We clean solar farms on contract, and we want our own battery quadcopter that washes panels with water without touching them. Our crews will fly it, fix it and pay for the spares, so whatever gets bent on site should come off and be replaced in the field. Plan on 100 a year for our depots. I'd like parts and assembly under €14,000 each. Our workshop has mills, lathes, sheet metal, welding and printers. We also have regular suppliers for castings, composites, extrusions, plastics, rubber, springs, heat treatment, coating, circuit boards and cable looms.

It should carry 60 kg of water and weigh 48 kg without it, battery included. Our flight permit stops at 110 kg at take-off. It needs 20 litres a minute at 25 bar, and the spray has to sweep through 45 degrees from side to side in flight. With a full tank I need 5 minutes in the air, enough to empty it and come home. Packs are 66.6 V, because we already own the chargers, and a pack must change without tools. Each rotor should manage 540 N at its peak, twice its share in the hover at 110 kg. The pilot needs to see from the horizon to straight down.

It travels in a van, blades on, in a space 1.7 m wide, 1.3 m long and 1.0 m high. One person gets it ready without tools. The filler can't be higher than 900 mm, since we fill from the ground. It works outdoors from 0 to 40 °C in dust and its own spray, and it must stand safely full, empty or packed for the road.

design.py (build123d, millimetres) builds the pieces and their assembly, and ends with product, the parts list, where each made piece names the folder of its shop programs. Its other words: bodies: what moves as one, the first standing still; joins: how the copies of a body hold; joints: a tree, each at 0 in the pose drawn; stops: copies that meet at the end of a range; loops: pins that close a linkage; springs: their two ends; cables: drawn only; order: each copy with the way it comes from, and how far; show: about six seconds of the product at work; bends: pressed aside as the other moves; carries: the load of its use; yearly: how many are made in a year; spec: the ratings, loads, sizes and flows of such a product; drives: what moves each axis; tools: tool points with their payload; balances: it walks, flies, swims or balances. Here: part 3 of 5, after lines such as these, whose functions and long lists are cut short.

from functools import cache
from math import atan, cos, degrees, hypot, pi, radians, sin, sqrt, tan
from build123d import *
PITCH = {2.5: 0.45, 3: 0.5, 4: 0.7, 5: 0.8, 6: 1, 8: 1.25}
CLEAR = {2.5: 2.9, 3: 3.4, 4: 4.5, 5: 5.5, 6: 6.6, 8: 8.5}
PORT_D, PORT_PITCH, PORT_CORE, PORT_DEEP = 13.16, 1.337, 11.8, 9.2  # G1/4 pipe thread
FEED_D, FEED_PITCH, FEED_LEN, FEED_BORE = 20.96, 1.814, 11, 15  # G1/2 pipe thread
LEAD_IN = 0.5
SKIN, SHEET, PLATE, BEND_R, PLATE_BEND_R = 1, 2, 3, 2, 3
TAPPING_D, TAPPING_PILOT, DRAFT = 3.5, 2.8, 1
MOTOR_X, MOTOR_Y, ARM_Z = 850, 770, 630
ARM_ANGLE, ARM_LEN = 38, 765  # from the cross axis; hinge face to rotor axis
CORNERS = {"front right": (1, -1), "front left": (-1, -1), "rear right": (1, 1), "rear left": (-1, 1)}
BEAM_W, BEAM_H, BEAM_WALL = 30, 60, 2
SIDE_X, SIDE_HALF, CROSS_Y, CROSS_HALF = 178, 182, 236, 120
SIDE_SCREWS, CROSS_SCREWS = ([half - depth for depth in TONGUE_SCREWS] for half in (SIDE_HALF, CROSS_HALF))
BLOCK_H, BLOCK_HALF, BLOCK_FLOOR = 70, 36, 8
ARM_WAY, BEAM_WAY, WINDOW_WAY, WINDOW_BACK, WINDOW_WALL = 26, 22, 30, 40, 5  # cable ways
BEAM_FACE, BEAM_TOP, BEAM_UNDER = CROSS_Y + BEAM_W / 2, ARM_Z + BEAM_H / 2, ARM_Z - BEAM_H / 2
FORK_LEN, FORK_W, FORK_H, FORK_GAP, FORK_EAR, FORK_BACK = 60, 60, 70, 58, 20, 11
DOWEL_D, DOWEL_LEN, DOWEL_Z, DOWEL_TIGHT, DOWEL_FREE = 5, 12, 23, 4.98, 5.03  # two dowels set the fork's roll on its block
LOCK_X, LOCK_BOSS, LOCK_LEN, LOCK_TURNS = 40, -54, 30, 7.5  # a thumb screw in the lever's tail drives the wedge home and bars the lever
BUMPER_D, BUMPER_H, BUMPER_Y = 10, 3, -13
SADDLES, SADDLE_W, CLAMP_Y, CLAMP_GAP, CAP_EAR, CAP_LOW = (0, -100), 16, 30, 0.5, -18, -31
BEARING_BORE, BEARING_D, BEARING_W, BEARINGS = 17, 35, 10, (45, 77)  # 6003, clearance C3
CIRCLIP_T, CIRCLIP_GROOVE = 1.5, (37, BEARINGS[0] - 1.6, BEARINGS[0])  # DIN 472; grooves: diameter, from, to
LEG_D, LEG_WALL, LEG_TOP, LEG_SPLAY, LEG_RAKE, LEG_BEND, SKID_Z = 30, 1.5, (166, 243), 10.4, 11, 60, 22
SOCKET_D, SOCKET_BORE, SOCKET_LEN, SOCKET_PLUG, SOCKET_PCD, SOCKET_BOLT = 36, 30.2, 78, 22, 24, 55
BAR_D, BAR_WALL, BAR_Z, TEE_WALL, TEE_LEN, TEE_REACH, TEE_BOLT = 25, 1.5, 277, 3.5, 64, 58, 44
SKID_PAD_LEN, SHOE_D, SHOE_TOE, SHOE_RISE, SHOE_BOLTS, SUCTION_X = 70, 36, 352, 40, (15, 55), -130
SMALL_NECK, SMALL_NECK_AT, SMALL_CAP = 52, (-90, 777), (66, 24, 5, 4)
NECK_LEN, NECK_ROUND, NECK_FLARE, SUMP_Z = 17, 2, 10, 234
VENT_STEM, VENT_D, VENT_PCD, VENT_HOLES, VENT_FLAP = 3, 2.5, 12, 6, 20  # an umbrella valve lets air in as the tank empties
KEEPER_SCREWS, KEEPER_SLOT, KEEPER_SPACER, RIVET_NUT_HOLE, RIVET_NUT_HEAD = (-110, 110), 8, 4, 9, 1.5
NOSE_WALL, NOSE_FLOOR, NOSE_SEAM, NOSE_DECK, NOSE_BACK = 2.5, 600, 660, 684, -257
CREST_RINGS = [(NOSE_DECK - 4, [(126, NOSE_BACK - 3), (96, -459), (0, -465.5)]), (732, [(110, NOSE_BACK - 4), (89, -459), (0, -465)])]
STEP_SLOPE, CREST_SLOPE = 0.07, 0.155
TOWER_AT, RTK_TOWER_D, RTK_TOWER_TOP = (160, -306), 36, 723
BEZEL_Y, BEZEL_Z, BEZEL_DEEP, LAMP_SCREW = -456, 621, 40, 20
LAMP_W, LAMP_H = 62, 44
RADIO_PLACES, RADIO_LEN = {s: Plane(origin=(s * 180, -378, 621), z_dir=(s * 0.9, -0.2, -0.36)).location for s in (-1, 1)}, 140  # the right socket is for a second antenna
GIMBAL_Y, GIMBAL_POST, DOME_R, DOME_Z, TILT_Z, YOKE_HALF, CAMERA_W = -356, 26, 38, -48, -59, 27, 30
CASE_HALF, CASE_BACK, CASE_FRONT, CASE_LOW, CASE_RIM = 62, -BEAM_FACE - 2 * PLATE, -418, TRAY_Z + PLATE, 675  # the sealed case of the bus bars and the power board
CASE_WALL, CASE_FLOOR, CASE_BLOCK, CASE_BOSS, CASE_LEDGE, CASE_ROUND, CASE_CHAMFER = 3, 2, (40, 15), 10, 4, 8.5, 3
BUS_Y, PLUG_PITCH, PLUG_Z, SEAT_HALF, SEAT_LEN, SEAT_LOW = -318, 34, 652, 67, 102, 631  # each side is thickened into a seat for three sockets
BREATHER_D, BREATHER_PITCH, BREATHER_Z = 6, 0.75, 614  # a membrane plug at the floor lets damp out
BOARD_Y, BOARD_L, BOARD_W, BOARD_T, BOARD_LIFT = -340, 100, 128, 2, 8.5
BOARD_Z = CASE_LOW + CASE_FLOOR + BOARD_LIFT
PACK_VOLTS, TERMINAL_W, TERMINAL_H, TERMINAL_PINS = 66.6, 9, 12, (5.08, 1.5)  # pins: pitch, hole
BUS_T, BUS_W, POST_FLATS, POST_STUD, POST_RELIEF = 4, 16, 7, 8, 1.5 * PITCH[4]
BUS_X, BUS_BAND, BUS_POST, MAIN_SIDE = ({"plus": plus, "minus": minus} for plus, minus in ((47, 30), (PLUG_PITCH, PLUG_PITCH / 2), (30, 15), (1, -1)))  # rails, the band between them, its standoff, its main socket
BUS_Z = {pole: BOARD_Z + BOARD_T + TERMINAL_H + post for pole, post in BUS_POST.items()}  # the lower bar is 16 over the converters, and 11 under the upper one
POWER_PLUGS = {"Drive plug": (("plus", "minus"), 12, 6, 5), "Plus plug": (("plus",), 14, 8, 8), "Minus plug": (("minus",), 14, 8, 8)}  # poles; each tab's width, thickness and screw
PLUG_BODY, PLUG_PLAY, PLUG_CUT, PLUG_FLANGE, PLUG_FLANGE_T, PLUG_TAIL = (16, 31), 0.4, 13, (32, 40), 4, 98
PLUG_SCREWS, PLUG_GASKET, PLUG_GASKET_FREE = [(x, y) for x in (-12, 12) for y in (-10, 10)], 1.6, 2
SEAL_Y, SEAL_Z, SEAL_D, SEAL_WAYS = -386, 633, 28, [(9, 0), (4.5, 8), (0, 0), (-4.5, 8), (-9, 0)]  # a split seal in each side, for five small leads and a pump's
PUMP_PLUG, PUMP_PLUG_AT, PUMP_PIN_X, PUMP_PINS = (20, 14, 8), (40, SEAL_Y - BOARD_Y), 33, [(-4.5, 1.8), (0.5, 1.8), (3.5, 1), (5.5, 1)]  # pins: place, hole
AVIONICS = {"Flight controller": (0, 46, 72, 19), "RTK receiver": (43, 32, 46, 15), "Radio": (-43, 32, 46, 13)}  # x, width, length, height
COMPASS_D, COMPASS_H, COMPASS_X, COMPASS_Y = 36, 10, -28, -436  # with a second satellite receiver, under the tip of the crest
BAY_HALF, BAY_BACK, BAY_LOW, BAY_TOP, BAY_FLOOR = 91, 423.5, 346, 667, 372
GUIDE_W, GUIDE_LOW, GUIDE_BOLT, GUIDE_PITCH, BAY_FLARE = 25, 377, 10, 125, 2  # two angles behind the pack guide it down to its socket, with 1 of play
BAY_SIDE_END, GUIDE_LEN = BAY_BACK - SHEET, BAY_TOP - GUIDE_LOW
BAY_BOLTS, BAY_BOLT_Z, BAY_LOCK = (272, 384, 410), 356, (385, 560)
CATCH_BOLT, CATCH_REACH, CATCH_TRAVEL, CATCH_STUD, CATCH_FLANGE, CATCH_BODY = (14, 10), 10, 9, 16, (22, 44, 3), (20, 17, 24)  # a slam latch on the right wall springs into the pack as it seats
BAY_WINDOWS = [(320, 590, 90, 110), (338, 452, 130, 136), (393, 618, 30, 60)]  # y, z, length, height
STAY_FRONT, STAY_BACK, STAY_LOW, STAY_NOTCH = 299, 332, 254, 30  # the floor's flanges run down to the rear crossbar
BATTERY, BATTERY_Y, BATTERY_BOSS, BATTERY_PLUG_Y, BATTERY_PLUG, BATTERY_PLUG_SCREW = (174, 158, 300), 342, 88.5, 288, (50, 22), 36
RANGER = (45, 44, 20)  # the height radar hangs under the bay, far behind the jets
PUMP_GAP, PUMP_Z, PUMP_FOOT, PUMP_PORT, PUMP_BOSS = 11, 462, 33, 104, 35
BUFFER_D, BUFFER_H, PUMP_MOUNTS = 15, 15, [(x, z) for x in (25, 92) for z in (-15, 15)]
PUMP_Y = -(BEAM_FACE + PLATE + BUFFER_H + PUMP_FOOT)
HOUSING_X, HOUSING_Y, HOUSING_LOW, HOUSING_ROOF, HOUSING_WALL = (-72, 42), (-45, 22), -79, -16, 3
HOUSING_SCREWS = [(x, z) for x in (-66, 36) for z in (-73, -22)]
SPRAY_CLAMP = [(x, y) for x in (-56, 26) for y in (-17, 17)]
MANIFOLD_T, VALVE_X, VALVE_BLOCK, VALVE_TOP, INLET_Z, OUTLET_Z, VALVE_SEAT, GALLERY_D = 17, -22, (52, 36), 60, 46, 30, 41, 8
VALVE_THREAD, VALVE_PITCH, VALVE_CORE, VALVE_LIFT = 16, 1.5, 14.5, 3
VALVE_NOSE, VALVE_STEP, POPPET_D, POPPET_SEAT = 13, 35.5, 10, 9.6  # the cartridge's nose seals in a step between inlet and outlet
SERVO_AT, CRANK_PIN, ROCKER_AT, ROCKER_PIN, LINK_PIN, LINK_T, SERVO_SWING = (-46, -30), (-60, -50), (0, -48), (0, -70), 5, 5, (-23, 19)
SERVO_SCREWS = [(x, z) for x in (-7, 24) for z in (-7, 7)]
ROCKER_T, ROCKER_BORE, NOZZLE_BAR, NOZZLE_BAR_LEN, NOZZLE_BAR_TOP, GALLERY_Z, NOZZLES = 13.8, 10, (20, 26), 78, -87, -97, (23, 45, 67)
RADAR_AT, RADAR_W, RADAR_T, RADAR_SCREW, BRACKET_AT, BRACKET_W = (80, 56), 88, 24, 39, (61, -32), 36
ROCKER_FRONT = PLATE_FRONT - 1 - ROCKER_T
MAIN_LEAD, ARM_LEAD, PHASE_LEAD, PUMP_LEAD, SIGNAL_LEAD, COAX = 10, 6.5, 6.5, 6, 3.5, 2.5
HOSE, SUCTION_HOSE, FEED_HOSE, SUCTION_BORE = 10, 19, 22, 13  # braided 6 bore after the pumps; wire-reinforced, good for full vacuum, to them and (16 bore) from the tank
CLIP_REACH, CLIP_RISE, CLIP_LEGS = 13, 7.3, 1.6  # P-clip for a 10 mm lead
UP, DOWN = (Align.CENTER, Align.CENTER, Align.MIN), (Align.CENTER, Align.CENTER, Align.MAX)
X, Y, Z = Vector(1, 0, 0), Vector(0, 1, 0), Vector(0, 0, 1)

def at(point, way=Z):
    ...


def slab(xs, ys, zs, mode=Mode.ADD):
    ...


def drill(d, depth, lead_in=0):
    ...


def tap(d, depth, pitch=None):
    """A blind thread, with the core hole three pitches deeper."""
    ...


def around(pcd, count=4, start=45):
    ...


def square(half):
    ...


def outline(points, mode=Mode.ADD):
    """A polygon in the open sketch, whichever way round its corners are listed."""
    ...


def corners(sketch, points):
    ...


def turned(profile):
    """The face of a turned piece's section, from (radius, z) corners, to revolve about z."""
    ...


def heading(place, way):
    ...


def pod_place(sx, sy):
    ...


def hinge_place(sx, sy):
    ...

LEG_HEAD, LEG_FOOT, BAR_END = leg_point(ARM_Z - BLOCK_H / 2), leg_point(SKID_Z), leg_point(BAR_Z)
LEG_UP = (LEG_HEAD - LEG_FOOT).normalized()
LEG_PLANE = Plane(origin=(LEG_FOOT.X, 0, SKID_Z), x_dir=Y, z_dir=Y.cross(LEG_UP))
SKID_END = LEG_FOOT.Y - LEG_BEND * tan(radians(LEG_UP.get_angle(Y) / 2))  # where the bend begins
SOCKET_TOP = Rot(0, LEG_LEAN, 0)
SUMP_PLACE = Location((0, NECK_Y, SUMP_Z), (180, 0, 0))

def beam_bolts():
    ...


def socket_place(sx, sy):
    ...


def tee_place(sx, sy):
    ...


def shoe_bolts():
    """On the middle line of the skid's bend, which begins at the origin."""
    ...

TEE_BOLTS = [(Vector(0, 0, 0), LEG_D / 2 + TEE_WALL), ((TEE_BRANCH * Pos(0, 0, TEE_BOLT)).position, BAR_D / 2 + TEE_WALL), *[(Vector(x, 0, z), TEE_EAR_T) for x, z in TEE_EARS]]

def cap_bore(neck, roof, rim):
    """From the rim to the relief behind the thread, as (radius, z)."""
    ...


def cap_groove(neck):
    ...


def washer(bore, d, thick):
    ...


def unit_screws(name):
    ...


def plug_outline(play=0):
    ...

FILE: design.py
def make_battery_bay():
    with BuildPart() as bay:
        with BuildSketch(Plane.XY.offset(BAY_LOW)):
            for wall, mode in ((0, Mode.ADD), (SHEET, Mode.SUBTRACT)):
                with Locations((0, BEAM_FACE + wall)):
                    RectangleRounded(2 * (BAY_HALF - wall), BAY_BACK, BEND_R + SHEET - wall, align=(Align.CENTER, Align.MIN), mode=mode)
        extrude(amount=BAY_TOP - BAY_LOW)
        slab((-BAY_HALF, BAY_HALF), (BAY_SIDE_END, MOTOR_Y), (BAY_LOW, BAY_TOP), Mode.SUBTRACT)
        with BuildSketch(Plane.YZ):
            for y, z, length, height in BAY_WINDOWS:
                with Locations((y, z)):
                    RectangleRounded(length, height, 12)
            with Locations(*[(y, BAY_BOLT_Z) for y in BAY_BOLTS]):
                Circle(CLEAR[5] / 2)
            with Locations((BAY_BACK - GUIDE_BOLT, GUIDE_LOW + GUIDE_LEN / 2)), GridLocations(1, GUIDE_PITCH, 1, 3):
                Circle(CLEAR[3] / 2)
        extrude(amount=BAY_HALF, both=True, mode=Mode.SUBTRACT)
        with BuildSketch(Plane.YZ), Locations(BAY_LOCK):
            RectangleRounded(CATCH_BOLT[0] + 1, CATCH_BOLT[1] + 1, 1)
            with GridLocations(1, 2 * CATCH_STUD, 1, 2):
                Circle(4 / 2)
        extrude(amount=BAY_HALF, mode=Mode.SUBTRACT)
        with BuildSketch(Plane.XZ):
            with Locations((0, (BAY_FLOOR + BEAM_UNDER) / 2)):
                RectangleRounded(130, 190, 12)
            with Locations(*beam_bolts()):
                Circle(CLEAR[5] / 2)
        extrude(amount=-BEAM_FACE - SHEET, mode=Mode.SUBTRACT)
    return bay.part


def guide_bolts(x):
    return [at((x, GUIDE_BOLT, z), X) for z in (-GUIDE_PITCH, 0, GUIDE_PITCH)]


def make_battery_guide():
    """An angle with its corner on the z axis; the other side's is the same, upside down."""
    with BuildPart() as guide:
        with BuildSketch():
            outline([(0, 0), (GUIDE_W, 0), (GUIDE_W, SHEET), (SHEET, SHEET), (SHEET, GUIDE_W), (0, GUIDE_W)])
        extrude(amount=GUIDE_LEN / 2, both=True)
        with Locations(*guide_bolts(SHEET)):
            drill(CLEAR[3], SHEET)
    return guide.part


def make_battery_floor():
    half, front = BAY_HALF - SHEET, BEAM_FACE + 6
    with BuildPart() as floor:
        with BuildSketch(Plane.XZ.offset(-front)):
            for wall, mode in ((0, Mode.ADD), (SHEET, Mode.SUBTRACT)):
                with Locations((0, BAY_FLOOR - wall)):
                    RectangleRounded(2 * (half - wall), 200, BEND_R + SHEET - wall, align=(Align.CENTER, Align.MAX), mode=mode)
        extrude(amount=front - BAY_SIDE_END)
        with BuildSketch(Plane.YZ) as side:
            outline([(front, BAY_FLOOR), (front, BAY_LOW), (STAY_FRONT, BAY_LOW), (STAY_FRONT, STAY_LOW), (STAY_BACK, STAY_LOW), (STAY_BACK, BAY_LOW), (BAY_SIDE_END, BAY_LOW), (BAY_SIDE_END, BAY_FLOOR)])
            fillet(corners(side, [(STAY_FRONT, BAY_LOW), (STAY_BACK, STAY_LOW), (STAY_BACK, BAY_LOW)]), 6)
            with Locations((BAR_END.Y - 10, BAR_Z)):
                SlotCenterToCenter(20, STAY_NOTCH, mode=Mode.SUBTRACT)
        extrude(amount=BAY_HALF, both=True, mode=Mode.INTERSECT)
        with BuildSketch():
            with Locations((0, BATTERY_PLUG_Y)):
                RectangleRounded(BATTERY_PLUG[0] + 1, BATTERY_PLUG[1] + 1, 4)
                with GridLocations(2 * BATTERY_PLUG_SCREW, 1, 2, 1):
                    Circle(CLEAR[4] / 2)
            with Locations((0, BATTERY_PLUG_Y + 72)):
                RectangleRounded(120, 84, 12)
        extrude(amount=BAY_FLOOR, mode=Mode.SUBTRACT)
        with Locations(*[at((0, y, BAY_BOLT_Z), X) for y in BAY_BOLTS]):
            Hole(CLEAR[5] / 2)
    return floor.part


# ---------------------------------------------------------------- spray unit
def make_servo_housing():
    (left, right), (front, back), wall = HOUSING_X, HOUSING_Y, HOUSING_WALL
    with BuildPart() as housing:
        with BuildSketch(Plane.YZ.offset(left)):
            outline([(front, -CLAMP_GAP), (back + 2, -CLAMP_GAP), (back + 2, HOUSING_ROOF), (0, HOUSING_ROOF), (0, HOUSING_LOW), (front, HOUSING_LOW)])
        extrude(amount=right - left)
        fillet(housing.edges().filter_by(Axis.Y).group_by(Axis.Z)[0], 4)
        slab((left + wall, right - wall), (front, -wall), (HOUSING_LOW + wall, HOUSING_ROOF), Mode.SUBTRACT)
        with Locations(*[at((x, front, z), -Y) for x, z in HOUSING_SCREWS]):
            Cylinder(4.5, -front - 1, align=DOWN)
            drill(TAPPING_PILOT, 14)
        with Locations(at((0, 0, 0), X)):
            Hole(BAR_D / 2)
        with Locations(*SPRAY_CLAMP):
            Hole(CLEAR[4] / 2)  # those in the floor let the key in, and water out
        with Locations(at((10, 0, -55), Y)):
            drill(8, wall)
    return housing.part


def make_spray_plate():
    """Closes the servo housing and carries the radar, with an open bracket under it. Drawn flat: its y is the height above the crossbar."""
    (left, right), (x, y), reach = HOUSING_X, RADAR_AT, RADAR_W / 2 + 2
    low, side = BRACKET_AT[1] - BRACKET_W / 2 - 2, BRACKET_AT[0] + BRACKET_W / 2 + 2
    with BuildPart() as plate:
        with BuildSketch() as plan:
            outline([(left, HOUSING_LOW), (right, HOUSING_LOW), (right, low), (side, low), (side, y - reach), (x + reach, y - reach), (x + reach, y + reach), (x - reach, y + reach), (x - reach, 0), (left, 0)])
            fillet(plan.vertices(), 4)
            with Locations(RADAR_AT):
                RectangleRounded(56, 56, 8, mode=Mode.SUBTRACT)
                with Locations(*square(RADAR_SCREW)):
                    Circle(CLEAR[4] / 2, mode=Mode.SUBTRACT)
            with Locations(BRACKET_AT):
                RectangleRounded(26, 26, 2, mode=Mode.SUBTRACT)
            with Locations(SERVO_AT):
                Circle(4, mode=Mode.SUBTRACT)
                with Locations(*SERVO_SCREWS):
                    Circle(CLEAR[2.5] / 2, mode=Mode.SUBTRACT)
            with Locations(*HOUSING_SCREWS):
                Circle(2, mode=Mode.SUBTRACT)
            with Locations(ROCKER_AT):
                Circle(6.2 / 2, mode=Mode.SUBTRACT)
        extrude(amount=PLATE)
    return plate.part


MANIFOLD_PORTS = [at((VALVE_X - VALVE_BLOCK[0] / 2, 0, INLET_Z), -X), at((VALVE_X, HOUSING_Y[1], INLET_Z), Y), at((VALVE_X + VALVE_BLOCK[0] / 2, 0, OUTLET_Z), X)]


def make_manifold():
    """The upper half of the crossbar's clamp. Both pumps feed the room round the valve's cage; the outlet leaves under its nose."""
    with BuildPart() as block:
        with BuildSketch(Plane.XY.offset(CLAMP_GAP)):
            with Locations((sum(HOUSING_X) / 2, 0)):
                RectangleRounded(HOUSING_X[1] - HOUSING_X[0], 2 * HOUSING_Y[1] + 2, 4)
        extrude(amount=MANIFOLD_T - CLAMP_GAP)
        with BuildSketch(Plane.XY.offset(MANIFOLD_T)):
            with Locations((VALVE_X, HOUSING_Y[1])):
                RectangleRounded(*VALVE_BLOCK, 4, align=(Align.CENTER, Align.MAX))
        extrude(amount=VALVE_TOP - MANIFOLD_T)
        with Locations(at((0, 0, 0), X)):
            Hole(BAR_D / 2)
        with Locations(*[at((x, y, CLAMP_GAP), -Z) for x, y in SPRAY_CLAMP]):
            tap(4, 11)
        with Locations((VALVE_X, 0, VALVE_TOP)):
            drill(VALVE_THREAD, 9.5)
            drill(VALVE_CORE, VALVE_TOP - VALVE_SEAT)
            drill(VALVE_NOSE, VALVE_TOP - VALVE_STEP)
            drill(GALLERY_D, VALVE_TOP - OUTLET_Z)
        for port in MANIFOLD_PORTS:
            with Locations(port):
                drill(PORT_D, PORT_DEEP)
                drill(PORT_CORE, PORT_DEEP + 3.3)
                drill(GALLERY_D, hypot(port.position.X - VALVE_X, port.position.Y))
    return block.part


def make_nozzle_bar():
    """Hangs from its pivot at the origin; its front face lies on y = 0."""
    (width, height), top, gallery = NOZZLE_BAR, NOZZLE_BAR_TOP - ROCKER_AT[1], GALLERY_Z - ROCKER_AT[1]
    with BuildPart() as bar:
        with BuildSketch(Plane.XZ):
            Circle(width / 2)
            Rectangle(width, -top, align=(Align.CENTER, Align.MAX))
        extrude(amount=-ROCKER_T)
        slab((-width / 2, width / 2), (0, NOZZLE_BAR_LEN), (top - height, top))
        fillet(bar.edges().filter_by(Axis.X).sort_by_distance((0, ROCKER_T, top))[0], 3.2)
        for y, way in ((0, -Y), (ROCKER_T, Y)):
            with Locations(at((0, y, 0), way)):
                drill(ROCKER_BORE, ROCKER_T, LEAD_IN)
        with Locations(at((0, 0, ROCKER_PIN[1] - ROCKER_AT[1]), -Y)):
            drill(4, ROCKER_T)
        with Locations(at((0, 0, gallery), -Y)):
            drill(PORT_D, PORT_DEEP)
            drill(PORT_CORE, PORT_DEEP + 3.3)
            drill(GALLERY_D, NOZZLES[-1])
        with Locations(*[at((0, y, top - height), -Z) for y in NOZZLES]):
            drill(PORT_D, PORT_DEEP)
            drill(PORT_CORE, PORT_DEEP + 4.3)
    return bar.part


CRANK_R = hypot(CRANK_PIN[0] - SERVO_AT[0], CRANK_PIN[1] - SERVO_AT[1])
LINK_LEN = hypot(CRANK_PIN[0] - ROCKER_PIN[0], CRANK_PIN[1] - ROCKER_PIN[1])
CRANK_T, CRANK_BORE = 12, 6


def make_servo_crank():
    with BuildPart() as crank:
        with BuildSketch():
            SlotCenterPoint((CRANK_R / 2, 0), (CRANK_R, 0), 15)
        extrude(amount=CRANK_T)
        with Locations((0, 0, CRANK_T)):
            drill(CRANK_BORE, CRANK_T, LEAD_IN)
        with Locations((CRANK_R, 0)):
            Hole(4 / 2)
        with Locations(at((0, 7.5, CRANK_T / 2), Y)):
            drill(3, 7.5)  # set screw on the flat of the servo's shaft
    return crank.part


def make_swing_link():
    with BuildPart() as link:
        with BuildSketch():
            SlotCenterPoint((LINK_LEN / 2, 0), (LINK_LEN, 0), 11)
            with Locations((0, 0), (LINK_LEN, 0)):
                Circle(LINK_PIN / 2 + 0.1, mode=Mode.SUBTRACT)
        extrude(amount=LINK_T)
    return link.part


# ---------------------------------------------------------------- bought parts
def shank(d, length):
    Cylinder(d / 2, length - 0.5, align=DOWN)
    with Locations((0, 0, 0.5 - length)):
        Cone(d / 2 - 0.5, d / 2, 0.5, align=DOWN)


def hexagon(flats):
    with BuildSketch() as sketch:
        RegularPolygon(flats / 2, 6, major_radius=False)
    return sketch.sketch


def cap_screw(d, length):
    head, key = {2.5: (4.5, 2), 3: (5.5, 2.5), 4: (7, 3), 5: (8.5, 4), 6: (10, 5)}[d]
    with BuildPart() as screw:
        Cylinder(head / 2, d, align=UP)
        chamfer(screw.faces().sort_by(Axis.Z)[-1].edges(), d / 12)
        shank(d, length)
        extrude(Pos(0, 0, d) * hexagon(key), amount=-d / 2, mode=Mode.SUBTRACT)
    return screw.part


def button_screw(d, length):
    head, height, key = {2.5: (4.7, 1.4, 1.5), 3: (5.7, 1.65, 2), 4: (7.6, 2.2, 2.5), 5: (9.5, 2.75, 3), 6: (10.5, 3.3, 4), 8: (14, 4.4, 5)}[d]
    with BuildPart() as screw:
        revolve(turned([(0, 0), (head / 2, 0), (head / 2, 0.15 * height), (0.44 * head, 0.5 * height), (0.26 * head, height), (0, height)]), Axis.Z)
        shank(d, length)
        extrude(Pos(0, 0, height) * hexagon(key), amount=-0.6 * height, mode=Mode.SUBTRACT)
    return screw.part


def tapping_screw(length):
    with BuildPart() as screw:
        revolve(turned([(0, -length), (0.35, -length), (TAPPING_D / 2, 2.8 - length), (TAPPING_D / 2, 0), (3.3, 0), (3.3, 1.7), (2.25, 2.9), (0, 2.9)]), Axis.Z)
        with Locations((0, 0, 2.9)), PolarLocations(0, 2, angular_range=180):
            Box(3.6, 0.8, 1.4, align=DOWN, mode=Mode.SUBTRACT)
    return screw.part


def set_screw(d, length):
    with BuildPart() as screw:
        shank(d, length)
        extrude(hexagon(d / 2), amount=-2, mode=Mode.SUBTRACT)
    return screw.part


def shoulder_screw(d, length, thread, thread_len):
    head, height = {5: (9, 4), 8: (13, 5.5), 10: (16, 7)}[d]
    with BuildPart() as screw:
        Cylinder(d / 2 - 0.015, length, align=UP)
        with Locations((0, 0, length)):
            Cylinder(head / 2, height, align=UP)
        shank(thread, thread_len)
        extrude(Pos(0, 0, length + height) * hexagon(d / 2), amount=-0.4 * d, mode=Mode.SUBTRACT)
    return screw.part


def lock_nut(d):
    flats, height, collar = {3: (5.5, 2.4, 4), 4: (7, 3.2, 5), 5: (8, 4.7, 6.2), 6: (10, 5.2, 7), 8: (13, 6.8, 9.2)}[d]
    with BuildPart() as nut:
        extrude(hexagon(flats), amount=height)
        with Locations((0, 0, height)):
            Cone(0.47 * flats, 0.4 * flats, collar - height, align=UP)
        Hole(d / 2)
    return nut.part


def rivet_nut():
    r = RIVET_NUT_HOLE / 2
    with BuildPart() as nut:
        revolve(turned([(3.6, RIVET_NUT_HEAD), (6.5, RIVET_NUT_HEAD), (6.5, 0), (r, 0), (r, -13.5), (r - 0.5, -14), (3, -14), (3, -7.5), (3.6, -7.5)]), Axis.Z)
    return nut.part


def o_ring(bore, cord):
    with BuildPart() as ring:
        Torus((bore + cord) / 2, cord / 2)
    return ring.part


def umbrella_valve():
    """Its flap lies under z = 0, against the roof of the small cap."""
    r, roof = VENT_STEM / 2, SMALL_CAP[2]
    with BuildPart() as valve:
        revolve(turned([(0, -2), (3, -2), (VENT_FLAP / 2, -0.6), (VENT_FLAP / 2, 0), (r, 0), (r, roof), (r + 0.6, roof), (r - 0.5, roof + 1.5), (0, roof + 1.5)]), Axis.Z)
    return valve.part


def p_clip():
    """Its legs lie on z = 0 under the screw at the origin, and the lead runs along y."""
    with BuildPart() as clip:
        with Locations(at((-CLIP_REACH, 0, CLIP_RISE), Y)):
            Cylinder(CLIP_RISE, 14.4)
        slab((-CLIP_REACH, 6), (-6, 6), (0, CLIP_LEGS))
        with Locations(at((-CLIP_REACH, 0, CLIP_RISE), Y)):
            Hole(MAIN_LEAD / 2 + 0.1)
        Hole(5.3 / 2)
    return clip.part


def flanged_bush(bore, d, length, flange):
    with BuildPart() as bush:
        revolve(turned([(bore / 2 + 0.02, 1), (flange / 2, 1), (flange / 2, 0), (d / 2, 0), (d / 2, 1.5 - length), (d / 2 - 0.3, 1 - length), (bore / 2 + 0.02, 1 - length)]), Axis.Z)
    return bush.part


def rubber_foot():
    with BuildPart() as foot:
        Cone(BUMPER_D / 2 - 0.8, BUMPER_D / 2, BUMPER_H, align=DOWN)
    return foot.part


def bearing_ring(outer):
    shoulder = BEARING_BORE + 5.8
    return washer(shoulder + 0.2, BEARING_D, BEARING_W) if outer else washer(BEARING_BORE, shoulder, BEARING_W)


def circlip():
    """Sprung into its groove; it thins toward its two lugs."""
    r = CIRCLIP_GROOVE[0] / 2
    with BuildPart() as clip:
        with BuildSketch():
            Circle(r)
            with Locations((0.7, 0)):
                Circle(r - 2.7, mode=Mode.SUBTRACT)
            with PolarLocations(r - 2.9, 2, -22, 44, endpoint=True):
                Circle(2.5)
                Circle(1.25, mode=Mode.SUBTRACT)
            Rectangle(BEARING_D, 6.8, align=(Align.MIN, Align.CENTER), mode=Mode.SUBTRACT)
        extrude(amount=CIRCLIP_T)
    return clip.part


def dowel():
    with BuildPart() as rod:
        Cylinder(DOWEL_D / 2, DOWEL_LEN, align=UP)
        chamfer(rod.edges().filter_by(GeomType.CIRCLE), 0.4)
    return rod.part


def lock_screw():
    """A flat knurled thumb screw."""
    with BuildPart() as screw:
        Cylinder(12, 5, align=UP)
        chamfer(screw.edges().filter_by(GeomType.CIRCLE), 0.6)
        shank(6, LOCK_LEN)
    return screw.part


def clinch_stud():
    with BuildPart() as stud:
        with Locations(at((0, 0, 0), -Z)):
            shank(4, 12)
    return stud.part


def catch_body():
    """Stands on the bay's wall at z = 0, with y up."""
    with BuildPart() as body:
        for (width, height, length), rounding in ((CATCH_FLANGE, 6), (CATCH_BODY, 3)):
            with BuildSketch():
                RectangleRounded(width, height, rounding)
            extrude(amount=length)
        Box(CATCH_BOLT[0] + 0.2, CATCH_BOLT[1] + 0.2, CATCH_BODY[2] - 2, align=UP, mode=Mode.SUBTRACT)
        Hole(2.6)
        with GridLocations(1, 2 * CATCH_STUD, 1, 2):
            Hole(CLEAR[4] / 2)
    return body.part


def catch_bolt():
    """The pack's foot pushes it back by its bevel; the knob draws it."""
    (width, height), back = CATCH_BOLT, CATCH_BODY[2] - 2 - CATCH_TRAVEL
    with BuildPart() as slide:
        with BuildSketch(Plane.YZ):
            outline([(-height / 2, back), (height / 2, back), (height / 2, height - 1 - CATCH_REACH), (1 - height / 2, -CATCH_REACH), (-height / 2, -CATCH_REACH)])
        extrude(amount=width / 2, both=True)
        revolve(Pos(0, 0, CATCH_BODY[2]) * turned([(0, back - CATCH_BODY[2]), (2.5, back - CATCH_BODY[2]), (2.5, 0), (5, 0), (5, 6), (11, 10), (11, 13), (9, 15), (0, 15)]), Axis.Z)
    return slide.part


def grommet(bore, hole, wall):
    with BuildPart() as ring:
        r = hole / 2
        revolve(turned([(bore / 2, -2), (r + 2.5, -2), (r + 2.5, 0), (r, 0), (r, wall), (r + 1.2, wall), (r, wall + 2), (bore / 2, wall + 2)]), Axis.Z)
    return ring.part


def battery():
    """Stands on z = 0, with two rails toward the bay's front wall and a recess for the socket. Its foot and its bosses have lead-ins."""
    width, length, height = BATTERY
    with BuildPart() as pack:
        with BuildSketch():
            RectangleRounded(width, length, 12)
        extrude(amount=height)
        chamfer([edge for k in (0, -1) for edge in pack.faces().sort_by(Axis.Z)[k].edges()], 4)
        front = BEAM_FACE + SHEET + 0.5 - BATTERY_Y
        for s in (-1, 1):
            with BuildSketch(Plane.YZ.offset(s * 72)):
                outline([(0, 4), (-length / 2, 4), (front, 24), (front, height - 10), (0, height - 10)])
            extrude(amount=4, both=True)
            with Locations(at((s * BATTERY_BOSS, BAY_LOCK[0] - BATTERY_Y, BAY_LOCK[1] - BAY_FLOOR), s * X)):
                Cone(18, 13, BATTERY_BOSS - width / 2, align=DOWN)
        with Locations((BATTERY_BOSS, BAY_LOCK[0] - BATTERY_Y, BAY_LOCK[1] - BAY_FLOOR + 0.5)):  # the latch's striker, with 0.5 of play
            Box(2 * (CATCH_REACH - 1), CATCH_BOLT[0] + 3, CATCH_BOLT[1] + 2, mode=Mode.SUBTRACT)
        with BuildSketch(Plane.XZ):
            with Locations((0, height)):
                RectangleRounded(130, 60, 14)
                RectangleRounded(104, 38, 8, mode=Mode.SUBTRACT)
        extrude(amount=11, both=True)
        with Locations((40, 50, height)):
            Cylinder(8, 2, align=UP)  # its switch
        with Locations((0, BATTERY_PLUG_Y - BATTERY_Y)):
            Box(2 * BATTERY_PLUG_SCREW + 16, 14, 4, align=UP, mode=Mode.SUBTRACT)
            Box(BATTERY_PLUG[0] + 0.4, BATTERY_PLUG[1] + 0.4, 24, align=UP, mode=Mode.SUBTRACT)
    return pack.part


def battery_socket():
    with BuildPart() as socket:
        with BuildSketch(Plane.XY.offset(-22)):
            RectangleRounded(*BATTERY_PLUG, 4)
        extrude(amount=46)
        chamfer(socket.faces().sort_by(Axis.Z)[-1].edges(), 3.5)
        with Locations((0, 0, -SHEET)):
            Box(2 * BATTERY_PLUG_SCREW + 14, BATTERY_PLUG[1] + 6, 8, align=DOWN)
        with GridLocations(2 * BATTERY_PLUG_SCREW, 1, 2, 1):
            Hole(4 / 2)
    return socket.part


PUMP_PORTS = [at((PUMP_PORT, 0, s * PUMP_BOSS), s * Z) for s in (1, -1)]  # the heads are set so that both pumps draw from above


def pump_case():
    """Along x from the motor's end, with its foot toward +y."""
    with BuildPart() as pump:
        with BuildSketch(Plane.YZ):
            Circle(26)
        extrude(amount=66)
        chamfer(pump.faces().sort_by(Axis.X)[0].edges(), 2)
        for x, length, size in ((64, 10, 62), (74, 14, 56), (88, 32, 58), (120, 18, 36)):
            with BuildSketch(Plane.YZ.offset(x)):
                RectangleRounded(size, size, size / 6)
            extrude(amount=length)
        slab((15, 102), (20, PUMP_FOOT), (-22, 22))
        with Locations(*[at((120, y, z), X) for y, z in square(22)], *[at((x, -29, z), -Y) for x, z in ((94, 14), (114, 14), (94, -14), (114, -14))], at((69, -31, 0), -Y)):
            Cylinder(3.5, 2.5, align=UP)
        with Locations(*PUMP_PORTS):
            Cylinder(14, 10, align=DOWN)
            drill(FEED_D, FEED_LEN + 1)
            drill(SUCTION_BORE, PUMP_BOSS)
        with Locations(at((88, 0, 0), X)):
            drill(10.1, 88)
        with Locations(at((58, 0, 0), X)):
            drill(31, 44)
        with Locations(at((84, 0, 0), X)):
            drill(28, 12)
        with Locations(*[at((x, PUMP_FOOT, z), Y) for x, z in PUMP_MOUNTS]):
            drill(4, 11)
    return pump.part


def pump_rotor():
    with BuildPart() as rotor:
        for x, length, d, offcentre in ((0.5, 87.4, 10, 0), (16, 40, 30, 0), (73, 10, 20, 3)):  # shaft, magnets, eccentric
            with Locations(at((x, offcentre, 0), X)):
                Cylinder(d / 2, length, align=UP)
    return rotor.part


def rubber_mount(d, height, screw, stud):
    with BuildPart() as mount:
        Cylinder(d / 2, height, align=UP)
        shank(screw, stud)
        with Locations((0, 0, height)):
            drill(screw, 1.5 * screw)
    return mount.part


FITTING_LEN, ELBOW_H, ELBOW_LEN, SUCTION_H, SUCTION_LEN = 22, 16, 22, 22, 26


def hose_fitting():
    with BuildPart() as fitting:
        extrude(hexagon(17), amount=6)
        shank(PORT_D, 7)
        Cylinder(7, FITTING_LEN, align=UP)
        Hole(GALLERY_D / 2)
    return fitting.part


def pump_fitting():
    with BuildPart() as fitting:
        extrude(hexagon(24), amount=5)
        shank(FEED_D, FEED_LEN)
        Cylinder(7, FITTING_LEN, align=UP)
        Hole(GALLERY_D / 2)
        drill(FEED_BORE, FEED_LEN)
    return fitting.part


def suction_elbow():
    r = SUCTION_HOSE / 2
    with BuildPart() as elbow:
        extrude(hexagon(24), amount=5)
        shank(FEED_D, FEED_LEN)
        Cylinder(r, SUCTION_H + r, align=UP)
        fillet(elbow.faces().sort_by(Axis.Z)[-1].edges(), 4)
        with Locations(at((SUCTION_LEN, 0, SUCTION_H), X)):
            Cylinder(r - 1, SUCTION_LEN, align=DOWN)
            Cylinder(r + 1, 12, align=DOWN)  # its crimped ferrule
            drill(SUCTION_BORE, SUCTION_LEN)
        with Locations((0, 0, SUCTION_H + r - 2.5)):
            drill(SUCTION_BORE + 0.5, 40)
    return elbow.part


def hose_elbow():
    with BuildPart() as elbow:
        extrude(hexagon(17), amount=6)
        shank(PORT_D, 7)
        Cylinder(7.5, ELBOW_H + 7.5, align=UP)
        with Locations(at((ELBOW_LEN, 0, ELBOW_H), X)):
            Cylinder(7, ELBOW_LEN, align=DOWN)
            drill(GALLERY_D, ELBOW_LEN)
        with Locations((0, 0, ELBOW_H + 4.5)):
            drill(GALLERY_D + 0.5, 40)
    return elbow.part


def nozzle():
    with BuildPart() as tip:
        extrude(hexagon(14), amount=8)
        shank(PORT_D, 7)
        Cylinder(6, 16, align=UP)
        with Locations((0, 0, 13)):
            drill(6, 20)
        Hole(0.75)
        with Locations(Location((0, 0, 16), (0, 45, 0))):
            Box(2.5, 14, 2.5, mode=Mode.SUBTRACT)  # the vee that spreads the fan
    return tip.part

def valve_coil():
    """With the cage that guides the poppet and holds its seat."""
    with BuildPart() as coil:
        extrude(hexagon(22), amount=5)
        shank(VALVE_THREAD, 7)
        with BuildSketch(Plane.XY.offset(5)):
            RectangleRounded(36, 32, 6)
        extrude(amount=22)
        Cylinder(VALVE_NOSE / 2 - 0.02, VALVE_TOP - VALVE_STEP - 0.3, align=DOWN)
        with Locations((0, 0, 16)):
            drill(POPPET_D + 0.1, 16 + VALVE_TOP - VALVE_SEAT)
            drill(POPPET_SEAT, VALVE_TOP)
        with Locations(*[at((0, 0, INLET_Z - VALVE_TOP - 1), way) for way in (X, Y)]):
            Hole(3)
    return coil.part


def valve_plunger():
    """Drilled through, so that both ends see the same pressure: 25 bar on the ring outside its seat is 15 N at most."""
    with BuildPart() as plunger:
        with Locations((0, 0, VALVE_SEAT - VALVE_TOP)):
            Cylinder(POPPET_D / 2, VALVE_TOP - VALVE_SEAT + 16 - VALVE_LIFT, align=UP)
        Hole(1)
    return plunger.part


def servo_case():
    """Its face lies on z = 0, with the shaft toward +z."""
    with BuildPart() as case:
        with BuildSketch():
            with Locations((9, 0)):
                RectangleRounded(40, 21, 2)
        extrude(amount=-37)
        drill(6.1, 8)
        with Locations(*SERVO_SCREWS):
            drill(2.5, 6)
    return case.part


def servo_shaft():
    with BuildPart() as shaft:
        with Locations((0, 0, -7.9)):
            Cylinder(2.99, 7.9 + PLATE + 1 + ROCKER_T, align=UP)
        slab((-3, 3), (2.5, 3), (PLATE + 1, 20), Mode.SUBTRACT)
    return shaft.part


def radar():
    with BuildPart() as case:
        with BuildSketch():
            RectangleRounded(RADAR_W - 8, RADAR_W - 8, 10)
        extrude(amount=RADAR_T)
        chamfer(case.faces().sort_by(Axis.Z)[-1].edges(), 4)
        with Locations(*square(RADAR_SCREW)):
            Cylinder(6.5, 12, align=UP)
            Hole(CLEAR[4] / 2)
            with Locations((0, 0, 12)):
                Cylinder(4.5, RADAR_T, align=UP, mode=Mode.SUBTRACT)
    return case.part


RANGER_Y = sum(BAY_BOLTS[1:]) / 2
RANGER_SCREWS = [at((0, y - RANGER_Y, 0), -X) for y in BAY_BOLTS[1:]]


def height_sensor():
    """Along x from the face that it is screwed on by; it looks down."""
    length, width, height = RANGER
    with BuildPart() as case:
        with BuildSketch():
            with Locations((length / 2, 0)):
                RectangleRounded(length, width, 3)
        extrude(amount=height / 2, both=True)
        chamfer(case.faces().sort_by(Axis.Z)[0].edges(), 2)
        with Locations(*RANGER_SCREWS):
            drill(5, 10)
    return case.part


TEE_HUB, TEE_FORK = (0, 30, 12), 12  # in the frame of its bolt: y up, z toward the tank
TEE_PORTS = {"left": Pos(TEE_HUB) * at((TEE_FORK, 26, 0), Y), "right": Pos(TEE_HUB) * at((-TEE_FORK, 26, 0), Y), "feed": Pos(TEE_HUB) * Pos(0, 0, 26)}


def suction_tee():
    outlets = TEE_PORTS["left"], TEE_PORTS["right"]
    with BuildPart() as tee:
        Cylinder(6, 12, align=UP)
        slab((-6, 6), (0, 22), (3, 12))
        with Locations(at(TEE_HUB, X)):
            Cylinder(FEED_HOSE / 2 + 1, 2 * TEE_FORK + FEED_HOSE)
        with Locations(TEE_PORTS["feed"]):
            Cylinder(FEED_HOSE / 2, 26, align=DOWN)
        with Locations(*outlets):
            Cylinder(SUCTION_HOSE / 2, 26, align=DOWN)
            drill(SUCTION_BORE, 26)
        with Locations(at(TEE_HUB, X)):
            Cylinder(FEED_HOSE / 2 - 1.5, 2 * TEE_FORK + SUCTION_BORE + 2, mode=Mode.SUBTRACT)
        with Locations(TEE_PORTS["feed"]):
            drill(FEED_BORE + 1, 26)
        Hole(CLEAR[4] / 2)
    return tee.part


def tank_outlet():
    """Screws on the sump's neck; the strainer stands inside the tank."""
    with BuildPart() as outlet:
        revolve(turned([(0, 16), (15, 16), (15, 5), (30, 5), (30, 1 - NECK_LEN), *cap_bore(SMALL_NECK, 0, 1 - NECK_LEN), (15, 0), (15, -45), (0, -45)]), Axis.Z)
        add(cap_groove(SMALL_NECK), mode=Mode.SUBTRACT)
        with Locations((0, 0, 1)):
            drill(26, 44)
        with Locations((0, 0, -20)), PolarLocations(14, 10):
            Box(4, 2, 32, mode=Mode.SUBTRACT)
        with Locations((0, 0, 16)):
            drill(FEED_D, FEED_LEN + 1)
            drill(FEED_BORE, 16)
    return outlet.part


METER_H, METER_LEN, METER_BOX = 16, 62, 12


def flow_meter():
    with BuildPart() as meter:
        shank(FEED_D, FEED_LEN)
        Cylinder(13, METER_H + 11, align=UP)
        with Locations(at((METER_LEN, 0, METER_H), X)):
            Cylinder(FEED_HOSE / 2, METER_LEN, align=DOWN)
        slab((20, 46), (-15, 15), (METER_H - METER_BOX, METER_H + METER_BOX))
        with Locations(at((METER_LEN, 0, METER_H), X)):
            drill(FEED_BORE, METER_LEN)
        with Locations((0, 0, METER_H + 8)):
            drill(FEED_BORE + 0.5, 40)
    return meter.part


def avionics_case(name):
    x, width, length, height = AVIONICS[name]
    with BuildPart() as case:
        with BuildSketch():
            RectangleRounded(width, length, 4)
        extrude(amount=height)
        chamfer(case.faces().sort_by(Axis.Z)[-1].edges(), 1.5)
        with Locations(*[at((x, y, 0), -Z) for x, y in unit_screws(name)]):
            drill(3, 6)
    return case.part


def power_plug(name):
    """A flanged socket with its plug latched in it, along z from the seat. Each pole's bar lies on a tab; a rib keys the plug, and lies below on the minus plug."""
    (poles, width, thick, screw), face = POWER_PLUGS[name], PLUG_GASKET + PLUG_FLANGE_T
    with BuildPart() as plug:
        for pole in poles:
            top, hole = BUS_Z[pole] - PLUG_Z, BUS_X[pole] - SEAT_HALF
            slab((-width / 2, width / 2), (top - thick, top), (hole - 7, 0))
            with Locations(at((0, top, hole), Y)):
                drill(screw, thick)
        extrude(plug_outline(), amount=-SEAT_HALF, mode=Mode.INTERSECT)
        extrude(Pos(0, 0, CASE_HALF - CASE_WALL - 2 - SEAT_HALF) * plug_outline(), amount=PLUG_TAIL - CASE_HALF + CASE_WALL + 2)
        with BuildSketch(Plane.XY.offset(PLUG_GASKET)):
            RectangleRounded(*PLUG_FLANGE, 3)
            with Locations(*PLUG_SCREWS):
                Circle(CLEAR[3] / 2, mode=Mode.SUBTRACT)
        extrude(amount=PLUG_FLANGE_T)
        with Locations((0, MAIN_SIDE[poles[0]] * PLUG_BODY[1] / 2, face)):
            Box(2 + 2 * len(poles), 5, 16, align=UP)
    return plug.part


def standoff(length):
    with BuildPart() as post:
        Cylinder(0.59 * POST_FLATS, length, align=UP)
        chamfer(post.edges().filter_by(GeomType.CIRCLE), 0.08 * POST_FLATS)
        with BuildSketch():
            RegularPolygon(POST_FLATS / 2, 6, major_radius=False, rotation=30)
        extrude(amount=length, mode=Mode.INTERSECT)
        with Locations((0, 0, length)):
            drill(4, POST_STUD)
        Cylinder(2 - 0.65 * PITCH[4], POST_RELIEF, align=DOWN)
        with Locations((0, 0, -POST_RELIEF)):
            Cylinder(2, POST_STUD - POST_RELIEF, align=DOWN)
        chamfer(post.edges().group_by(Axis.Z)[0], 0.6 * PITCH[4])
    return post.part


def breather():
    with BuildPart() as plug:
        extrude(hexagon(10), amount=4)
        shank(BREATHER_D, 5)
    return plug.part


def compass():
    with BuildPart() as puck:
        Cylinder(COMPASS_D / 2, COMPASS_H, align=DOWN)
        fillet(puck.faces().sort_by(Axis.Z)[0].edges(), 2)
    return puck.part


def pump_plug():
    """A keyed socket with its plug in it, lying along x."""
    length, width, thick = PUMP_PLUG
    with BuildPart() as plug:
        with BuildSketch(Plane.YZ):
            outline([(-width / 2, 0), (width / 2 - 2, 0), (width / 2, 2), (width / 2, thick - 2), (width / 2 - 2, thick), (-width / 2, thick)])
        extrude(amount=length / 2, both=True)
    return plug.part


def power_terminal():
    with BuildPart() as terminal:
        Box(TERMINAL_W, TERMINAL_W, TERMINAL_H, align=UP)
        with Locations((0, 0, TERMINAL_H)):
            drill(4, 9)
    return terminal.part


def lead_seal():
    """Along x from the case's wall. It opens for leads that have their plugs on."""
    r = SEAL_D / 2
    with BuildPart() as seal:
        revolve(Rot(0, 90, 0) * turned([(0, 2), (r + 2.5, 2), (r + 2.5, 0), (r, 0), (r, -CASE_WALL), (r - 1, -CASE_WALL - 3), (0, -CASE_WALL - 3)]), Axis.X)
        for (y, z), d in (*[(way, SIGNAL_LEAD) for way in SEAL_WAYS], ((0, BOARD_Z + BOARD_T + PUMP_PLUG[2] / 2 - SEAL_Z), PUMP_LEAD)):
            with Locations(at((0, y, z), X)):
                Hole(d / 2)
    return seal.part


def rtk_antenna():
    with BuildPart() as antenna:
        Cylinder((RTK_TOWER_D - 2 * NOSE_WALL) / 2 - 0.3, 44, align=DOWN)
        Cylinder(4, 50, align=DOWN)
    return antenna.part


def antenna_socket():
    with BuildPart() as socket:
        extrude(Pos(0, 0, -18) * hexagon(9), amount=2)
        Cylinder(3.175, 16, align=DOWN)
        Cylinder(3.175, 8, align=UP)
    return socket.part


def antenna_nut():
    with BuildPart() as nut:
        extrude(hexagon(8), amount=2)
        Hole(3.175)
    return nut.part


def radio_antenna():
    with BuildPart() as rod:
        revolve(turned([(3.175, 0), (5.5, 0), (5.5, 26), (4.5, 30), (3.5, RADIO_LEN - 2), (2, RADIO_LEN), (0, RADIO_LEN), (0, 6), (3.175, 6)]), Axis.Z)
    return rod.part


def lamp_body():
    """Its back lies on y = 0; the lens is its upper slope."""
    with BuildPart() as lamp:
        with BuildSketch(Plane.YZ):
            outline([(0, LAMP_H / 2), (-36, LAMP_H / 2), (-48, 4), (-52, 4), (-38, -LAMP_H / 2), (0, -LAMP_H / 2)])
        extrude(amount=LAMP_W / 2, both=True)
        with BuildSketch(Plane.XZ):
            RectangleRounded(LAMP_W, LAMP_H, 3)
        extrude(amount=60, mode=Mode.INTERSECT)
        with Locations(*[at((x, 0, 0), Y) for x in (-LAMP_SCREW, LAMP_SCREW)]):
            drill(3, 8)
    return lamp.part


def lamp_lens():
    with BuildPart() as lens:
        with BuildSketch(Plane.YZ):
            outline([(-36, LAMP_H / 2), (-40, LAMP_H / 2), (-52, 4), (-48, 4)])
        extrude(amount=LAMP_W / 2 - 3, both=True)
    return lens.part


# The gimbal hangs from z = 0 and looks toward -y.
def gimbal_plate():
    with BuildPart() as plate:
        with BuildSketch(Plane.XY.offset(-8)):
            Rectangle(2 * GIMBAL_POST - 4, 2 * GIMBAL_POST - 4)
            Circle(GIMBAL_POST - 10, mode=Mode.SUBTRACT)
            with Locations(*square(GIMBAL_POST)):
                Circle(5.5)
        extrude(amount=-1.5)
        with Locations(*[(x, y, -8) for x, y in square(GIMBAL_POST)]):  # the dampers' collars
            Cone(5, 4, 1.5, align=UP)
        with Locations(*square(GIMBAL_POST)):
            Cylinder(3.2, 8, align=DOWN)
            drill(2.5, 7)
    return plate.part


def gimbal_damper():
    with BuildPart() as ball:
        Cylinder(6.5, 9.5, align=DOWN)
        fillet(ball.edges().filter_by(GeomType.CIRCLE), 4)
    return ball.part


DOME_LUGS = around(2 * DOME_R + 6, 6, 0)


def gimbal_yoke():
    with BuildPart() as yoke:
        with BuildSketch(Plane.XY.offset(-19)):
            Circle(DOME_R + 2.5)
        extrude(amount=-10.5)
        with BuildSketch(Plane.XY.offset(-23)) as lugs:
            Circle(DOME_R + 2.5)
            with Locations(*DOME_LUGS):
                Circle(3.5)
            fillet(lugs.vertices().filter_by(lambda v: hypot(v.X, v.Y) < DOME_R + 3), 2)
        extrude(amount=-6.5)
        with Locations(*[(x, y, -29.5) for x, y in DOME_LUGS]):  # the dome's screws
            Cylinder(1, 3, align=DOWN)
            with Locations((0, 0, -3)):
                Cone(1.4, 2, 1.2, align=DOWN)
        with Locations(*[(x, y, -20.5) for x, y in square(GIMBAL_POST)]):  # pockets for the dampers' lower collars
            drill(13, 3.5)
            Cylinder(3.5, 2, align=DOWN)
        with Locations((0, 0, -29.5)):
            Cylinder(YOKE_HALF + 1.5, 6, align=DOWN)
        for s in (-1, 1):
            with BuildPart() as cheek:
                with BuildSketch(Plane.YZ.offset(s * YOKE_HALF)) as side:
                    with Locations((0, TILT_Z)):
                        Circle(12.5)
                        Rectangle(17, -29 - TILT_Z, align=(Align.CENTER, Align.MIN))
                    fillet(side.vertices().filter_by(lambda v: abs(abs(v.X) - 8.5) < 0.1 and v.Y < -40), 8)
                extrude(amount=-s * 5)
                fillet(cheek.faces().sort_by(Axis.X)[-1 if s > 0 else 0].edges().sort_by(Axis.Z)[:-1], 1)
            with Locations(at((s * YOKE_HALF, 0, TILT_Z - 8), s * X)):  # a sunk screw
                drill(4, 1)
                with Locations((0, 0, -1)):
                    Cone(1.7, 1.2, 0.9, align=UP)
        with Locations((0, 0, -19)):
            drill(10, 6)
        with BuildSketch(Plane.XY.offset(-20.5)):  # the seam under its top plate
            Circle(DOME_R + 3)
            Circle(DOME_R + 2, mode=Mode.SUBTRACT)
        extrude(amount=-0.4, mode=Mode.SUBTRACT)
    return yoke.part


def gimbal_motor():
    with BuildPart() as motor:
        Cylinder(11.5, YOKE_HALF - 5.3 - CAMERA_W / 2, align=DOWN)
        drill(4.06, 8)
    return motor.part


def gimbal_dome():
    with BuildPart() as dome:
        with BuildSketch(Plane.XZ):
            with Locations((0, DOME_Z)):
                for r, mode in ((DOME_R, Mode.ADD), (DOME_R - 1.2, Mode.SUBTRACT)):
                    SlotCenterPoint((0, 30), (0, 0), 2 * r, mode=mode)
            split(bisect_by=Plane.YZ)
        revolve(axis=Axis.Z)
        split(bisect_by=Plane.XY.offset(-29.5), keep=Keep.BOTTOM)
        with Locations(*[(x, y, -29.5) for x, y in DOME_LUGS]):
            Cylinder(3.8, 3, align=DOWN)
            drill(2.2, 3)
    return dome.part


def gimbal_camera():
    with BuildPart() as camera:
        with BuildSketch(Plane.YZ):
            with Locations((-3.5, 0)):
                RectangleRounded(28, 26, 5)
        extrude(amount=CAMERA_W / 2, both=True)
        fillet(camera.faces().filter_by(Axis.X).edges(), 2)
        with Locations(at((0, 0, 0), X)):
            Cylinder(2, 2 * YOKE_HALF - 10.2)
        with BuildSketch(Plane.XZ.offset(12.5)):  # the bezel
            RectangleRounded(CAMERA_W - 2, 24, 7)
        extrude(amount=5.5)
        fillet(camera.faces().sort_by(Axis.Y)[0].edges(), 1.5)
        with Locations(at((0, -18, 0), -Y)):
            drill(11, 2.5)
            Cone(7, 8, 0.5, align=DOWN, mode=Mode.SUBTRACT)
    return camera.part


def gimbal_lens():
    with BuildPart() as lens:
        Cylinder(5.5, 1.5, align=UP)
    return lens.part


# ---------------------------------------------------------------- the copies, in the order in which they go together
PLACES, BODIES, JOINS, ORDER, JOINTS, STOPS, DRIVES, SPRINGS, BENDS, CABLES = {}, {"frame": []}, [], [], [], [], [], [], [], []
ARM = {}


def xyz(v):
    return [round(c, 4) for c in v]


def copy_of(piece, place, body="frame"):
    PLACES.setdefault(piece, []).append(place)
    name = f"{piece}-{len(PLACES[piece])}"
    BODIES.setdefault(body, []).append(name)
    return name


def put(steps, names, way, travel):
    steps.append({"put": names, "from": xyz(way), "travel": travel})


def fit(steps, piece, place, body="frame", way=Z, travel=60):
    """One copy, which comes from `way` in its own frame."""
    name = copy_of(piece, place, body)
    put(steps, [name], heading(place, way), travel)
    return name


def fit_all(steps, piece, places, body="frame", travel=60):
    return [fit(steps, piece, place, body, Z, travel) for place in places]


def aside(name, first, place=Location(), body="frame"):
    """Opens a group that is built on the bench, on its first piece."""
    group = {"group": name, "steps": [{"put": [copy_of(first, place, body)]}]}
    ORDER.append(group)
    return group["steps"]


def bolt(steps, screw, d, heads, grip, body="frame"):
    """Screws through a stack of that thickness, each with its lock nut."""
    for head in heads:
        fit(steps, screw, head, body, Z, grip + 20)
        fit(steps, f"Lock nut M{d}", head * at((0, 0, -grip), -Z), body, Z, 14)


def pin(steps, screw, d, shoulder, body="frame"):
    """A shoulder screw, with its lock nut against the shoulder's end."""
    name = fit(steps, screw, shoulder, body, Z, 95)
    fit(steps, f"Lock nut M{d}", shoulder * at((0, 0, 0), -Z), body, Z, 20)
    return name


def joint(name, on, place, span=None, kind="hinge", **more):
    JOINTS.append({"name": name, "type": kind, "on": on, "moves": name, "at": xyz(place.position), "axis": xyz(heading(place, Z)), **({"range": span} if span else {}), **more})


def tongue_screws(steps, places):
    fit_all(steps, "Button screw M8x12", [at((x, y, ARM_Z + s * BEAM_H / 2), s * Z) for x, y in places for s in (1, -1)], travel=25)


def build_frame():
    blocks = {}
    for sy, end in ((-1, "front frame"), (1, "rear frame")):
        turn = Location((0, 0, ARM_Z), (0, 0, 0 if sy > 0 else 180))
        steps = aside(end, "Cross beam", turn * Pos(0, CROSS_Y))
        fit_all(steps, "Beam spacer", [at((x, sy * (BEAM_FACE - BEAM_WALL), z), -sy * Y) for x, z in beam_bolts()], travel=35)
        for sx in (1, -1):
            blocks[sx, sy] = fit(steps, "Corner block A" if sx == sy else "Corner block B", turn, way=sx * sy * X, travel=40)
            JOINS.append([blocks[sx, sy], steps[0]["put"][0], "glue"])
            for pressed in fit_all(steps, "Dowel", [hinge_place(sx, sy) * at((-FORK_LEN - DOWEL_LEN / 2, 0, z), X) for z in (-DOWEL_Z, DOWEL_Z)], travel=15):
                JOINS.append([pressed, blocks[sx, sy], "press"])
            fit(steps, "Window grommet", pod_place(sx, sy) * at((-ARM_LEN - FORK_LEN - WINDOW_BACK, sx * sy * BLOCK_HALF, 0), -sx * sy * Y), way=-Z, travel=10)
            tongue_screws(steps, [(sx * x, sy * CROSS_Y) for x in CROSS_SCREWS])
    ORDER.append({"put": ["@front frame"]})
    for sx in (1, -1):
        beam = fit(ORDER, "Side beam", Pos(sx * SIDE_X, 0, ARM_Z), way=Y)
        JOINS.extend([blocks[sx, sy], beam, "glue"] for sy in (-1, 1))
        for nut in fit_all(ORDER, "Rivet nut", [at((sx * SIDE_X, y, BEAM_UNDER), -Z) for y in KEEPER_SCREWS], travel=20):
            JOINS.append([nut, beam, "crimp"])  # set with a rivet tool, which folds a collar behind the wall
    put(ORDER, ["@rear frame"], Y, 60)
    tongue_screws(ORDER, [(sx * SIDE_X, sy * y) for sx, sy in CORNERS.values() for y in SIDE_SCREWS])


def build_landing_gear():
    for sx, side in ((1, "right leg"), (-1, "left leg")):
        turn = Rot(0, 0, 0 if sx > 0 else 180)
        steps = aside(side, "Leg frame", turn * LEG_PLANE.location)
        for sy in (-1, 1):
            corner = turn * LEG_PLANE.location * Rot(0, 0 if sy > 0 else 180, 0) * Pos(SKID_END, 0)
            shoe = fit(steps, "Skid shoe", corner, way=Vector(1, -2).normalized(), travel=50)
            outward = 1 if heading(corner, Z).X * sx > 0 else -1
            bolt(steps, "Button screw M4x45", 4, [corner * at((x, y, outward * SHOE_D / 2), outward * Z) for x, y in shoe_bolts()], SHOE_D)
            pad = fit(steps, "Skid pad", turn * Location((LEG_FOOT.X, sy * (SHOE_TOE - SKID_PAD_LEN / 2), SKID_Z), (90, 0, 0)), way=-Y, travel=30)
            JOINS.append([pad, shoe, "glue"])
            fit(steps, "Leg socket", socket_place(sx, sy), travel=70)
            bolt(steps, "Button screw M6x45", 6, [socket_place(sx, sy) * at((0, sx * sy * SOCKET_D / 2, -SOCKET_BOLT), sx * sy * Y)], SOCKET_D)
        put(ORDER, ["@" + side], -Z, 30)
        for sy in (-1, 1):
            fit_all(ORDER, "Cap screw M6x20", [socket_place(sx, sy) * SOCKET_TOP * Pos(x, y, BLOCK_FLOOR) for x, y in around(SOCKET_PCD)], travel=90)
    for sy in (-1, 1):
        outward = {sx: Y * (1 if heading(tee_place(sx, sy), Y).Y * sy > 0 else -1) for sx in (1, -1)}
        for sx in (1, -1):
            fit(ORDER, "Tee half B" if outward[sx].Y > 0 else "Tee half A", tee_place(sx, sy), way=-outward[sx], travel=30)
        bar = Location((0, sy * BAR_END.Y, BAR_Z), (sy * TEE_TWIST, 0, 0))
        if sy < 0:
            fit(ORDER, "Crossbar", bar, way=-Y, travel=40)
        else:
            steps = aside("rear crossbar", "Crossbar", bar)
            fit_all(steps, "Stay grommet", [bar * at((s * (BAY_HALF - 2 * SHEET), 0, 0), s * X) for s in (-1, 1)], travel=130)
            put(ORDER, ["@rear crossbar"], heading(bar, Y), 40)
        for sx in (1, -1):
            fit(ORDER, "Tee half A" if outward[sx].Y > 0 else "Tee half B", tee_place(sx, sy), way=outward[sx], travel=30)
            for (point, height), screw, pad in zip(TEE_BOLTS, ("Button screw M4x45", "Button screw M4x40", "Button screw M4x20", "Button screw M4x20"), (0.5, 0.5, 0, 0)):
                bolt(ORDER, screw, 4, [tee_place(sx, sy) * at(point + outward[sx] * (height + pad), outward[sx])], 2 * (height + pad))


TEE_TWIST = degrees(atan(-LEG_UP.Y / LEG_UP.Z))
SPRAY = Pos(0, -BAR_END.Y, BAR_Z)
SPRAY_FACE = SPRAY * Plane.XZ.offset(-HOUSING_Y[0]).location  # x across, y up, z forward from the back of the spray plate
GIMBAL = Pos(0, GIMBAL_Y, NOSE_FLOOR)
BOARD = Pos(0, BOARD_Y, BOARD_Z)
CATCH_PLACE = Plane.YZ.offset(BAY_HALF).location * Pos(BAY_LOCK)
COMPASS = Location((COMPASS_X, COMPASS_Y, CREST_RINGS[-1][0] - NOSE_WALL + CREST_SLOPE * (COMPASS_Y - NOSE_BACK)), (degrees(atan(CREST_SLOPE)), 0, 0))
PUMPS = {side: Location((sx * PUMP_GAP, PUMP_Y, PUMP_Z), (0, 0 if sx > 0 else 180, 0)) for side, sx in (("right", 1), ("left", -1))}
METER = SUMP_PLACE * Pos(0, 0, 16) * Rot(0, 0, 120)
SUCTION = Location((SUCTION_X, -BAR_END.Y, BAR_Z), (-TEE_TWIST, 0, 0)) * Plane(origin=(0, BAR_D / 2, 0), x_dir=-X, z_dir=Y).location
INLET_TURN = {"right": 120, "left": 115}  # the elbows point back: the right one behind the pump plate, the left one out round the tank
INLETS = {side: Location((sx * (PUMP_GAP + PUMP_PORT), PUMP_Y, PUMP_Z + PUMP_BOSS), (0, 0, INLET_TURN[side])) for side, sx in (("right", 1), ("left", -1))}
OUTLETS = {side: inlet * at((0, 0, -2 * PUMP_BOSS), -Z) for side, inlet in INLETS.items()}
ROCKER = SPRAY * Pos(ROCKER_AT[0], ROCKER_FRONT, ROCKER_AT[1])
NOZZLE_ELBOW = ROCKER * Plane.XZ.location * Pos(0, GALLERY_Z - ROCKER_AT[1]) * Rot(0, 0, 50)
REAR_ELBOW = SPRAY * Plane(origin=MANIFOLD_PORTS[1].position, x_dir=X, z_dir=Y).location
OUTLET_ELBOW = SPRAY * Plane(origin=MANIFOLD_PORTS[2].position, x_dir=-Y, z_dir=X).location


def build_battery_bay():
    steps, studs = aside("battery bay", "Battery bay"), [CATCH_PLACE * Pos(0, s * CATCH_STUD) for s in (-1, 1)]
    JOINS.extend([fit(steps, "Clinch stud", stud * Pos(0, 0, -SHEET), way=-Z, travel=20), "Battery bay-1", "press"] for stud in studs)
    put(steps, [copy_of("Battery latch", CATCH_PLACE), copy_of("Battery latch bolt", CATCH_PLACE, "battery latch")], X, 20)
    fit_all(steps, "Lock nut M4", [stud * Pos(0, 0, CATCH_FLANGE[2]) for stud in studs], travel=45)
    joint("battery latch", "frame", CATCH_PLACE, [0, CATCH_TRAVEL], "slide")
    put(ORDER, ["@battery bay"], Y, 30)
    bolt(ORDER, "Button screw M5x40", 5, [at((x, BEAM_FACE - BEAM_W, z), -Y) for x, z in beam_bolts()], BEAM_W + SHEET)
    for s in (1, -1):
        guide = Plane(origin=(s * (BAY_HALF + SHEET), BAY_BACK, GUIDE_LOW + GUIDE_LEN / 2), x_dir=-s * X, z_dir=s * Z).location
        fit(ORDER, "Battery guide", guide, way=-X, travel=30)
        bolt(ORDER, "Button screw M3x10", 3, [guide * head for head in guide_bolts(2 * SHEET)], 2 * SHEET)
    fit(ORDER, "Battery floor", Location(), way=Y, travel=180)
    for s in (-1, 1):
        clip = Plane(origin=(s * BAY_HALF, BAY_BOLTS[0], BAY_BOLT_Z), x_dir=-Y, z_dir=s * X).location
        fit(ORDER, "Lead clip", clip, travel=20)
        bolt(ORDER, "Button screw M5x12", 5, [clip * Pos(0, 0, CLIP_LEGS)], 2 * SHEET + CLIP_LEGS)
    bolt(ORDER, "Button screw M5x12", 5, [at((BAY_HALF, y, BAY_BOLT_Z), X) for y in BAY_BOLTS[1:]], 2 * SHEET)
    fit(ORDER, "Height sensor", Pos(2 * SHEET - BAY_HALF, RANGER_Y, BAY_BOLT_Z), way=-Z, travel=30)
    fit_all(ORDER, "Button screw M5x12", [at((-BAY_HALF, y, BAY_BOLT_Z), -X) for y in BAY_BOLTS[1:]], travel=20)
    fit(ORDER, "Battery socket", Pos(0, BATTERY_PLUG_Y, BAY_FLOOR), way=-Z, travel=40)
    fit_all(ORDER, "Button screw M4x10", [Pos(s * BATTERY_PLUG_SCREW, BATTERY_PLUG_Y, BAY_FLOOR) for s in (-1, 1)], travel=30)
